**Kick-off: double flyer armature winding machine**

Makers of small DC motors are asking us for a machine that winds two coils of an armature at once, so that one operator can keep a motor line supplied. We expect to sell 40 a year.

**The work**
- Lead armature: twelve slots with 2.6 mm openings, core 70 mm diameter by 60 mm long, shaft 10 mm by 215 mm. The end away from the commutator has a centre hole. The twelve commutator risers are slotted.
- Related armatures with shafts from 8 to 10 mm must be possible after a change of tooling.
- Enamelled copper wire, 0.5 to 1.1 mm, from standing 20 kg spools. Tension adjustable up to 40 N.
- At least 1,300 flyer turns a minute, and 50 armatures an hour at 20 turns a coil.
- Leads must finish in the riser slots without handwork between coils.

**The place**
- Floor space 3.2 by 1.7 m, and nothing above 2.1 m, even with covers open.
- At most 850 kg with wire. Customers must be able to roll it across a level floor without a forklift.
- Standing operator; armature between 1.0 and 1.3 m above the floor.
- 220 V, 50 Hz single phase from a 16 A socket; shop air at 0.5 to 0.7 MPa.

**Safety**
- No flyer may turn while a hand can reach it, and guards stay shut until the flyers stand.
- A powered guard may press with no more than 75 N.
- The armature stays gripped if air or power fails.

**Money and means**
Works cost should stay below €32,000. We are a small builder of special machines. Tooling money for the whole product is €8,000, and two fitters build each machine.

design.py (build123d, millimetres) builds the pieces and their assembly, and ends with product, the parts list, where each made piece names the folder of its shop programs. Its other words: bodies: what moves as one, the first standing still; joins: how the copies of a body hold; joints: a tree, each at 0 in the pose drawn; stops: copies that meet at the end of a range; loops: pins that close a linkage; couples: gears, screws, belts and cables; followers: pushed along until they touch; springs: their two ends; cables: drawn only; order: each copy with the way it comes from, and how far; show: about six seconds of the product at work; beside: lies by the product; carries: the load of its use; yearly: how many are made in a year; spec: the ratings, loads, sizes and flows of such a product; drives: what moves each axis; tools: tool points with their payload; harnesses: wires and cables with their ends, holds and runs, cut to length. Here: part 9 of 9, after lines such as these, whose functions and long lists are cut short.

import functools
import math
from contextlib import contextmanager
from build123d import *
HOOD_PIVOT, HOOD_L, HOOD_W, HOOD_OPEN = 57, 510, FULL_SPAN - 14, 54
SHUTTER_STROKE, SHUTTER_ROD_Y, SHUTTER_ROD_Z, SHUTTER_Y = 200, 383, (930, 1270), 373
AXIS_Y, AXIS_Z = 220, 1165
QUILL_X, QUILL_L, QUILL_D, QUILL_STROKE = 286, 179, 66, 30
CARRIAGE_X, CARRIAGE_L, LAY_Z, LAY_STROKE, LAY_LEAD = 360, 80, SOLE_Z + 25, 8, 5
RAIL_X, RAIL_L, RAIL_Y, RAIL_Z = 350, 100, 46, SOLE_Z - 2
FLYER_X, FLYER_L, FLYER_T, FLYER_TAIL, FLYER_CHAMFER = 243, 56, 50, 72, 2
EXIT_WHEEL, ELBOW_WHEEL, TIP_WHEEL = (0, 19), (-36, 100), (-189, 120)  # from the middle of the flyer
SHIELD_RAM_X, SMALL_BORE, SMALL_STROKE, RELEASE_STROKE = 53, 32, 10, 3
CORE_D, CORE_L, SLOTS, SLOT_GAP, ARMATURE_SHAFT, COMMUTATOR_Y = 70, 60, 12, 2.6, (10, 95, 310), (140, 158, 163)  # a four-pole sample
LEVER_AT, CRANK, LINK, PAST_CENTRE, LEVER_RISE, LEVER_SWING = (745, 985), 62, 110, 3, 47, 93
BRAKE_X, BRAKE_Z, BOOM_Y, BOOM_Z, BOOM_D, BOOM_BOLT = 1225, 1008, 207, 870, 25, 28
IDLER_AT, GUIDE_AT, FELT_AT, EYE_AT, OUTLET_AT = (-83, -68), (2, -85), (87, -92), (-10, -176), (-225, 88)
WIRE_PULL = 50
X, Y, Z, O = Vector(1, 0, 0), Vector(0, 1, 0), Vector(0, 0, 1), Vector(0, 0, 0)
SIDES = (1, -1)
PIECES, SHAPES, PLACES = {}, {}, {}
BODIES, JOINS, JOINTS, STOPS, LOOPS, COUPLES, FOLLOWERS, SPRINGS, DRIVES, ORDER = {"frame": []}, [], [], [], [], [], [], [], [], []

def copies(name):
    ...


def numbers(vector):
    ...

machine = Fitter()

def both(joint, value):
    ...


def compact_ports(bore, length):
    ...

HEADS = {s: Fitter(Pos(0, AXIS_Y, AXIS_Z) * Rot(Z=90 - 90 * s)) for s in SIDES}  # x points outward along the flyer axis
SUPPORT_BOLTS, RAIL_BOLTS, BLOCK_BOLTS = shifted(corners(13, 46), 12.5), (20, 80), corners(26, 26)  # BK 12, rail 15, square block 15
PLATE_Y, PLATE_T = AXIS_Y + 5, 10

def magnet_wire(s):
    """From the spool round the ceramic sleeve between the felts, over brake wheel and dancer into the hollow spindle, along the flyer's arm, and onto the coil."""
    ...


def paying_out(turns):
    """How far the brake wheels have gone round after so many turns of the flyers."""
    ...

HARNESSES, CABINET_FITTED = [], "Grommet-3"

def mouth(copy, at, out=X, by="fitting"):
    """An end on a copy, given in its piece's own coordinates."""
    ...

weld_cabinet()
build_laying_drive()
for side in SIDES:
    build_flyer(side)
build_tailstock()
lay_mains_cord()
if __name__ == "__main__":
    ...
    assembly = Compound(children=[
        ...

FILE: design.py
        *copies("Main breaker"),  # Main breaker
        *copies("Fuse holder"),  # Fuse holder
        *copies("Contactor"),  # Contactor
        *copies("Power supply"),  # Power supply
        *copies("Safety relay"),  # Safety relay
        *copies("Controller"),  # Controller
        *copies("Mains terminals"),  # Mains terminals
        *copies("Control terminals"),  # Control terminals
        *copies("Winding drive"),  # Winding drive
        *copies("Laying drive"),  # Laying drive
        *copies("Index drive"),  # Index drive
        *copies("Wiring duct 630"),  # Wiring duct 630
        *copies("Wiring duct 900"),  # Wiring duct 900
        *copies("Wiring duct 200"),  # Wiring duct 200
        *copies("Cap screw M4x12"),  # Cap screw M4x12
        *copies("Cap screw M6x16"),  # Cap screw M6x16
        *copies("Lock nut M22x1"),  # Lock nut M22x1
        *copies("Lock nut M20x1.5"),  # Lock nut M20x1.5
        *copies("Lock nut M14x1"),  # Lock nut M14x1
        *copies("Black button screw M4x12"),  # Black button screw M4x12
        *copies("Slot cover 405"),  # Slot cover 405
        *copies("Slot cover 390"),  # Slot cover 390
        *copies("Slot cover 335"),  # Slot cover 335
        *copies("Slot cover 370"),  # Slot cover 370
        *copies("Slot cover 510"),  # Slot cover 510
        *copies("Slot cover 790"),  # Slot cover 790
        *copies("Slot cover 480"),  # Slot cover 480
        *copies("Slot cover 440"),  # Slot cover 440
        *copies("Slot cover 105"),  # Slot cover 105
        *copies("Thin nut M12x1"),  # Thin nut M12x1
        *copies("Button screw M4x16"),  # Button screw M4x16
        *copies("Button screw M5x16"),  # Button screw M5x16
        *copies("Button screw M5x12"),  # Button screw M5x12
        *copies("Thin nut M16x1.5"),  # Thin nut M16x1.5
        *copies("Button screw M5x20"),  # Button screw M5x20
        *copies("Button screw M5x30"),  # Button screw M5x30
        *copies("Black button screw M5x12"),  # Black button screw M5x12
        *copies("Cable bush 14"),  # Cable bush 14
        *copies("Cable bush 26"),  # Cable bush 26
        *copies("Cable bush 32"),  # Cable bush 32
        *copies("Band switch 20"),  # Band switch 20
        *copies("Duct lid 630"),  # Duct lid 630
        *copies("Duct lid 900"),  # Duct lid 900
        *copies("Duct lid 200"),  # Duct lid 200
    ])

product = {
    "name": "Double flyer armature winding machine",
    "yearly": 40,

    "pieces": PIECES,
    "bodies": BODIES,
    "joins": JOINS,
    "joints": JOINTS,
    "stops": STOPS,
    "loops": LOOPS,
    "couples": COUPLES,
    "followers": FOLLOWERS,
    "springs": SPRINGS,
    "drives": DRIVES,
    "carries": [{"on": ["Tray board-1"], "newtons": 100}],
    "tools": [{"on": "Collet-1", "at": [0, AXIS_Y, AXIS_Z], "payload_kg": 3}],
    "harnesses": HARNESSES,
    # Supplies: 220 V 10 A single phase by plug and cord 3x2.5 to the mains terminals, then isolator, breaker C16, 10 A fuse and contactor to the three servo drives;
    # 24 V 3 A from the power supply behind the 2 A fuse; air at 0.6 MPa by the inlet, through the filter regulator to the valve manifold.
    # Winding servo 1000 W, laying and index servos 400 W: each from its drive by screened cables, 4x0.75 for power and 4x0.25 for the encoder.
    # Ten valves with seventeen coils (19x0.25) and the fan (2x0.5): from the controller's outputs. Two hysteresis brakes: from the brake board, 2x0.5 along the booms.
    # Ten reed switches: 2x0.14 beside their cylinders' hoses to the sensor box, then 14x0.25 to the controller's inputs.
    # Earth: plate, cabinet, saddle, console and pendant each have a wire from the mains terminals, and each cabinet door a strap.
    # Emergency stop (10x0.25), guard doors and hood (6x0.14): in two channels to the safety relay. It drops Safe 24V at once, so the air is dumped (2x0.5), no valve shifts
    # and the drives brake; 0.5 s later it drops both STO channels and the monitored contactor, and only then the locks of doors and hood.
    # Shutters (4x0.25 each): while either is open the relay holds off STO and Shut 24V, the common of the quill, gripper and shield valves.
    # Push buttons (10x0.25), start button (4x0.25) and three home switches (3x0.14): to the controller's inputs. Touch panel: 24 V and RS-485 through pole and arm.
    "cables": [magnet_wire(side) for side in SIDES],
    "beside": [f"{name}-{n}" for name in ("Tub floor", "Tub wall", "Spool") for n in (1, 2)] + ["Tub lid-1", "Mains plug-1"],
    "order": ORDER,
    "show": [
        {"move": {"hood": -HOOD_OPEN, **both("shutter", SHUTTER_STROKE)}, "seconds": 0.9},
        {"move": {"right flyer": 360, "right laying": LAY_STROKE, "shield": SMALL_STROKE, **both("dancer", 60), **paying_out(1)}, "seconds": 1.8, "steady": True},
        {"move": {"index": 360 / SLOTS, "shield": 0, **both("dancer", 0)}, "seconds": 0.5},
        {"move": {"right flyer": 720, "right laying": 0, "shield": SMALL_STROKE, **paying_out(2)}, "seconds": 1.8, "steady": True},
        {"move": {"upper gripper": SMALL_STROKE, "lower gripper": SMALL_STROKE, "shield": 0, **both("quill", QUILL_STROKE)}, "seconds": 0.4},
        {"move": {"upper gripper": 0, "lower gripper": 0, **both("shutter", 0), "tail lock": 180, "tail lever": LEVER_SWING, "release": RELEASE_STROKE}, "seconds": 0.8},
    ],
    "spec": {
        "grams": 720000,
        "size": [2770, 1470, 1850], "volts": 220, "watts": 2000,
        "mates": [["Motor hanger-1", "servo 130 input"], ["Laying bracket-1", "servo 60 input"], ["Rear cheek-1", "servo 60 input"], ["Corner post-1", "slot B8"],
                  ["Quill-1", "housing seat 6005"], ["Right head housing-1", "housing seat 6007"], ["Drive sleeve-1", "shaft seat 6007"], ["Cross shaft-1", "keyed shaft 25"],
                  ["Motor pulley-1", "keyed hub 22"], ["Head sole-1", "rail bed 15", HEADS[1].point((RAIL_X + RAIL_BOLTS[0], RAIL_Y, RAIL_Z)), numbers(Z)],
                  ["Head sole-1", "BK 12 base"], ["Laying carriage-1", "nut housing 16"],
                  ["Console plate-1", "22 hole"], ["Air inlet-1", "push-in 8"]],
        "work": [{"drive": "right quill", "by": "fluid", "out": "right quill", "travel": QUILL_STROKE, "newtons": 200, "rated": 570},
                 {"drive": "right laying", "by": "motor", "out": "left laying", "travel": LAY_STROKE, "newtons": 400, "rated": 1430},
                 {"drive": "release", "by": "fluid", "out": "collet", "travel": 2, "newtons": 50, "rated": 2510},
                 {"drive": "right shutter", "by": "fluid", "out": "right shutter", "travel": SHUTTER_STROKE, "newtons": 20, "rated": 69},
                 {"drive": "tail lever", "by": "hand", "out": "tail slide", "travel": 80, "newtons": 100}],
        "flows": [{"of": "air", "bar": 6, "in": mouth("Air inlet-1", Z * 14)["at"], "out": mouth(cylinder, Vector(port) - X * 2)["at"], "bore": 2}
                  for cylinder, port in (("Quill cylinder-1", compact_ports(40, 68)[0]), ("Small cylinder-1", compact_ports(SMALL_BORE, 70)[0]))],
        "loads": [{"on": "Flyer arm-1", "newtons": WIRE_PULL, "way": numbers(-Y), "at": [FLYER_X + TIP_WHEEL[0], AXIS_Y + TIP_WHEEL[1], AXIS_Z - 9]},
                  {"on": "Outlet bar-1", "newtons": 2 * WIRE_PULL, "way": numbers(-Z), "at": [BRAKE_X + OUTLET_AT[0], PLATE_Y + PLATE_T, BRAKE_Z + OUTLET_AT[1]]}],
    },
}
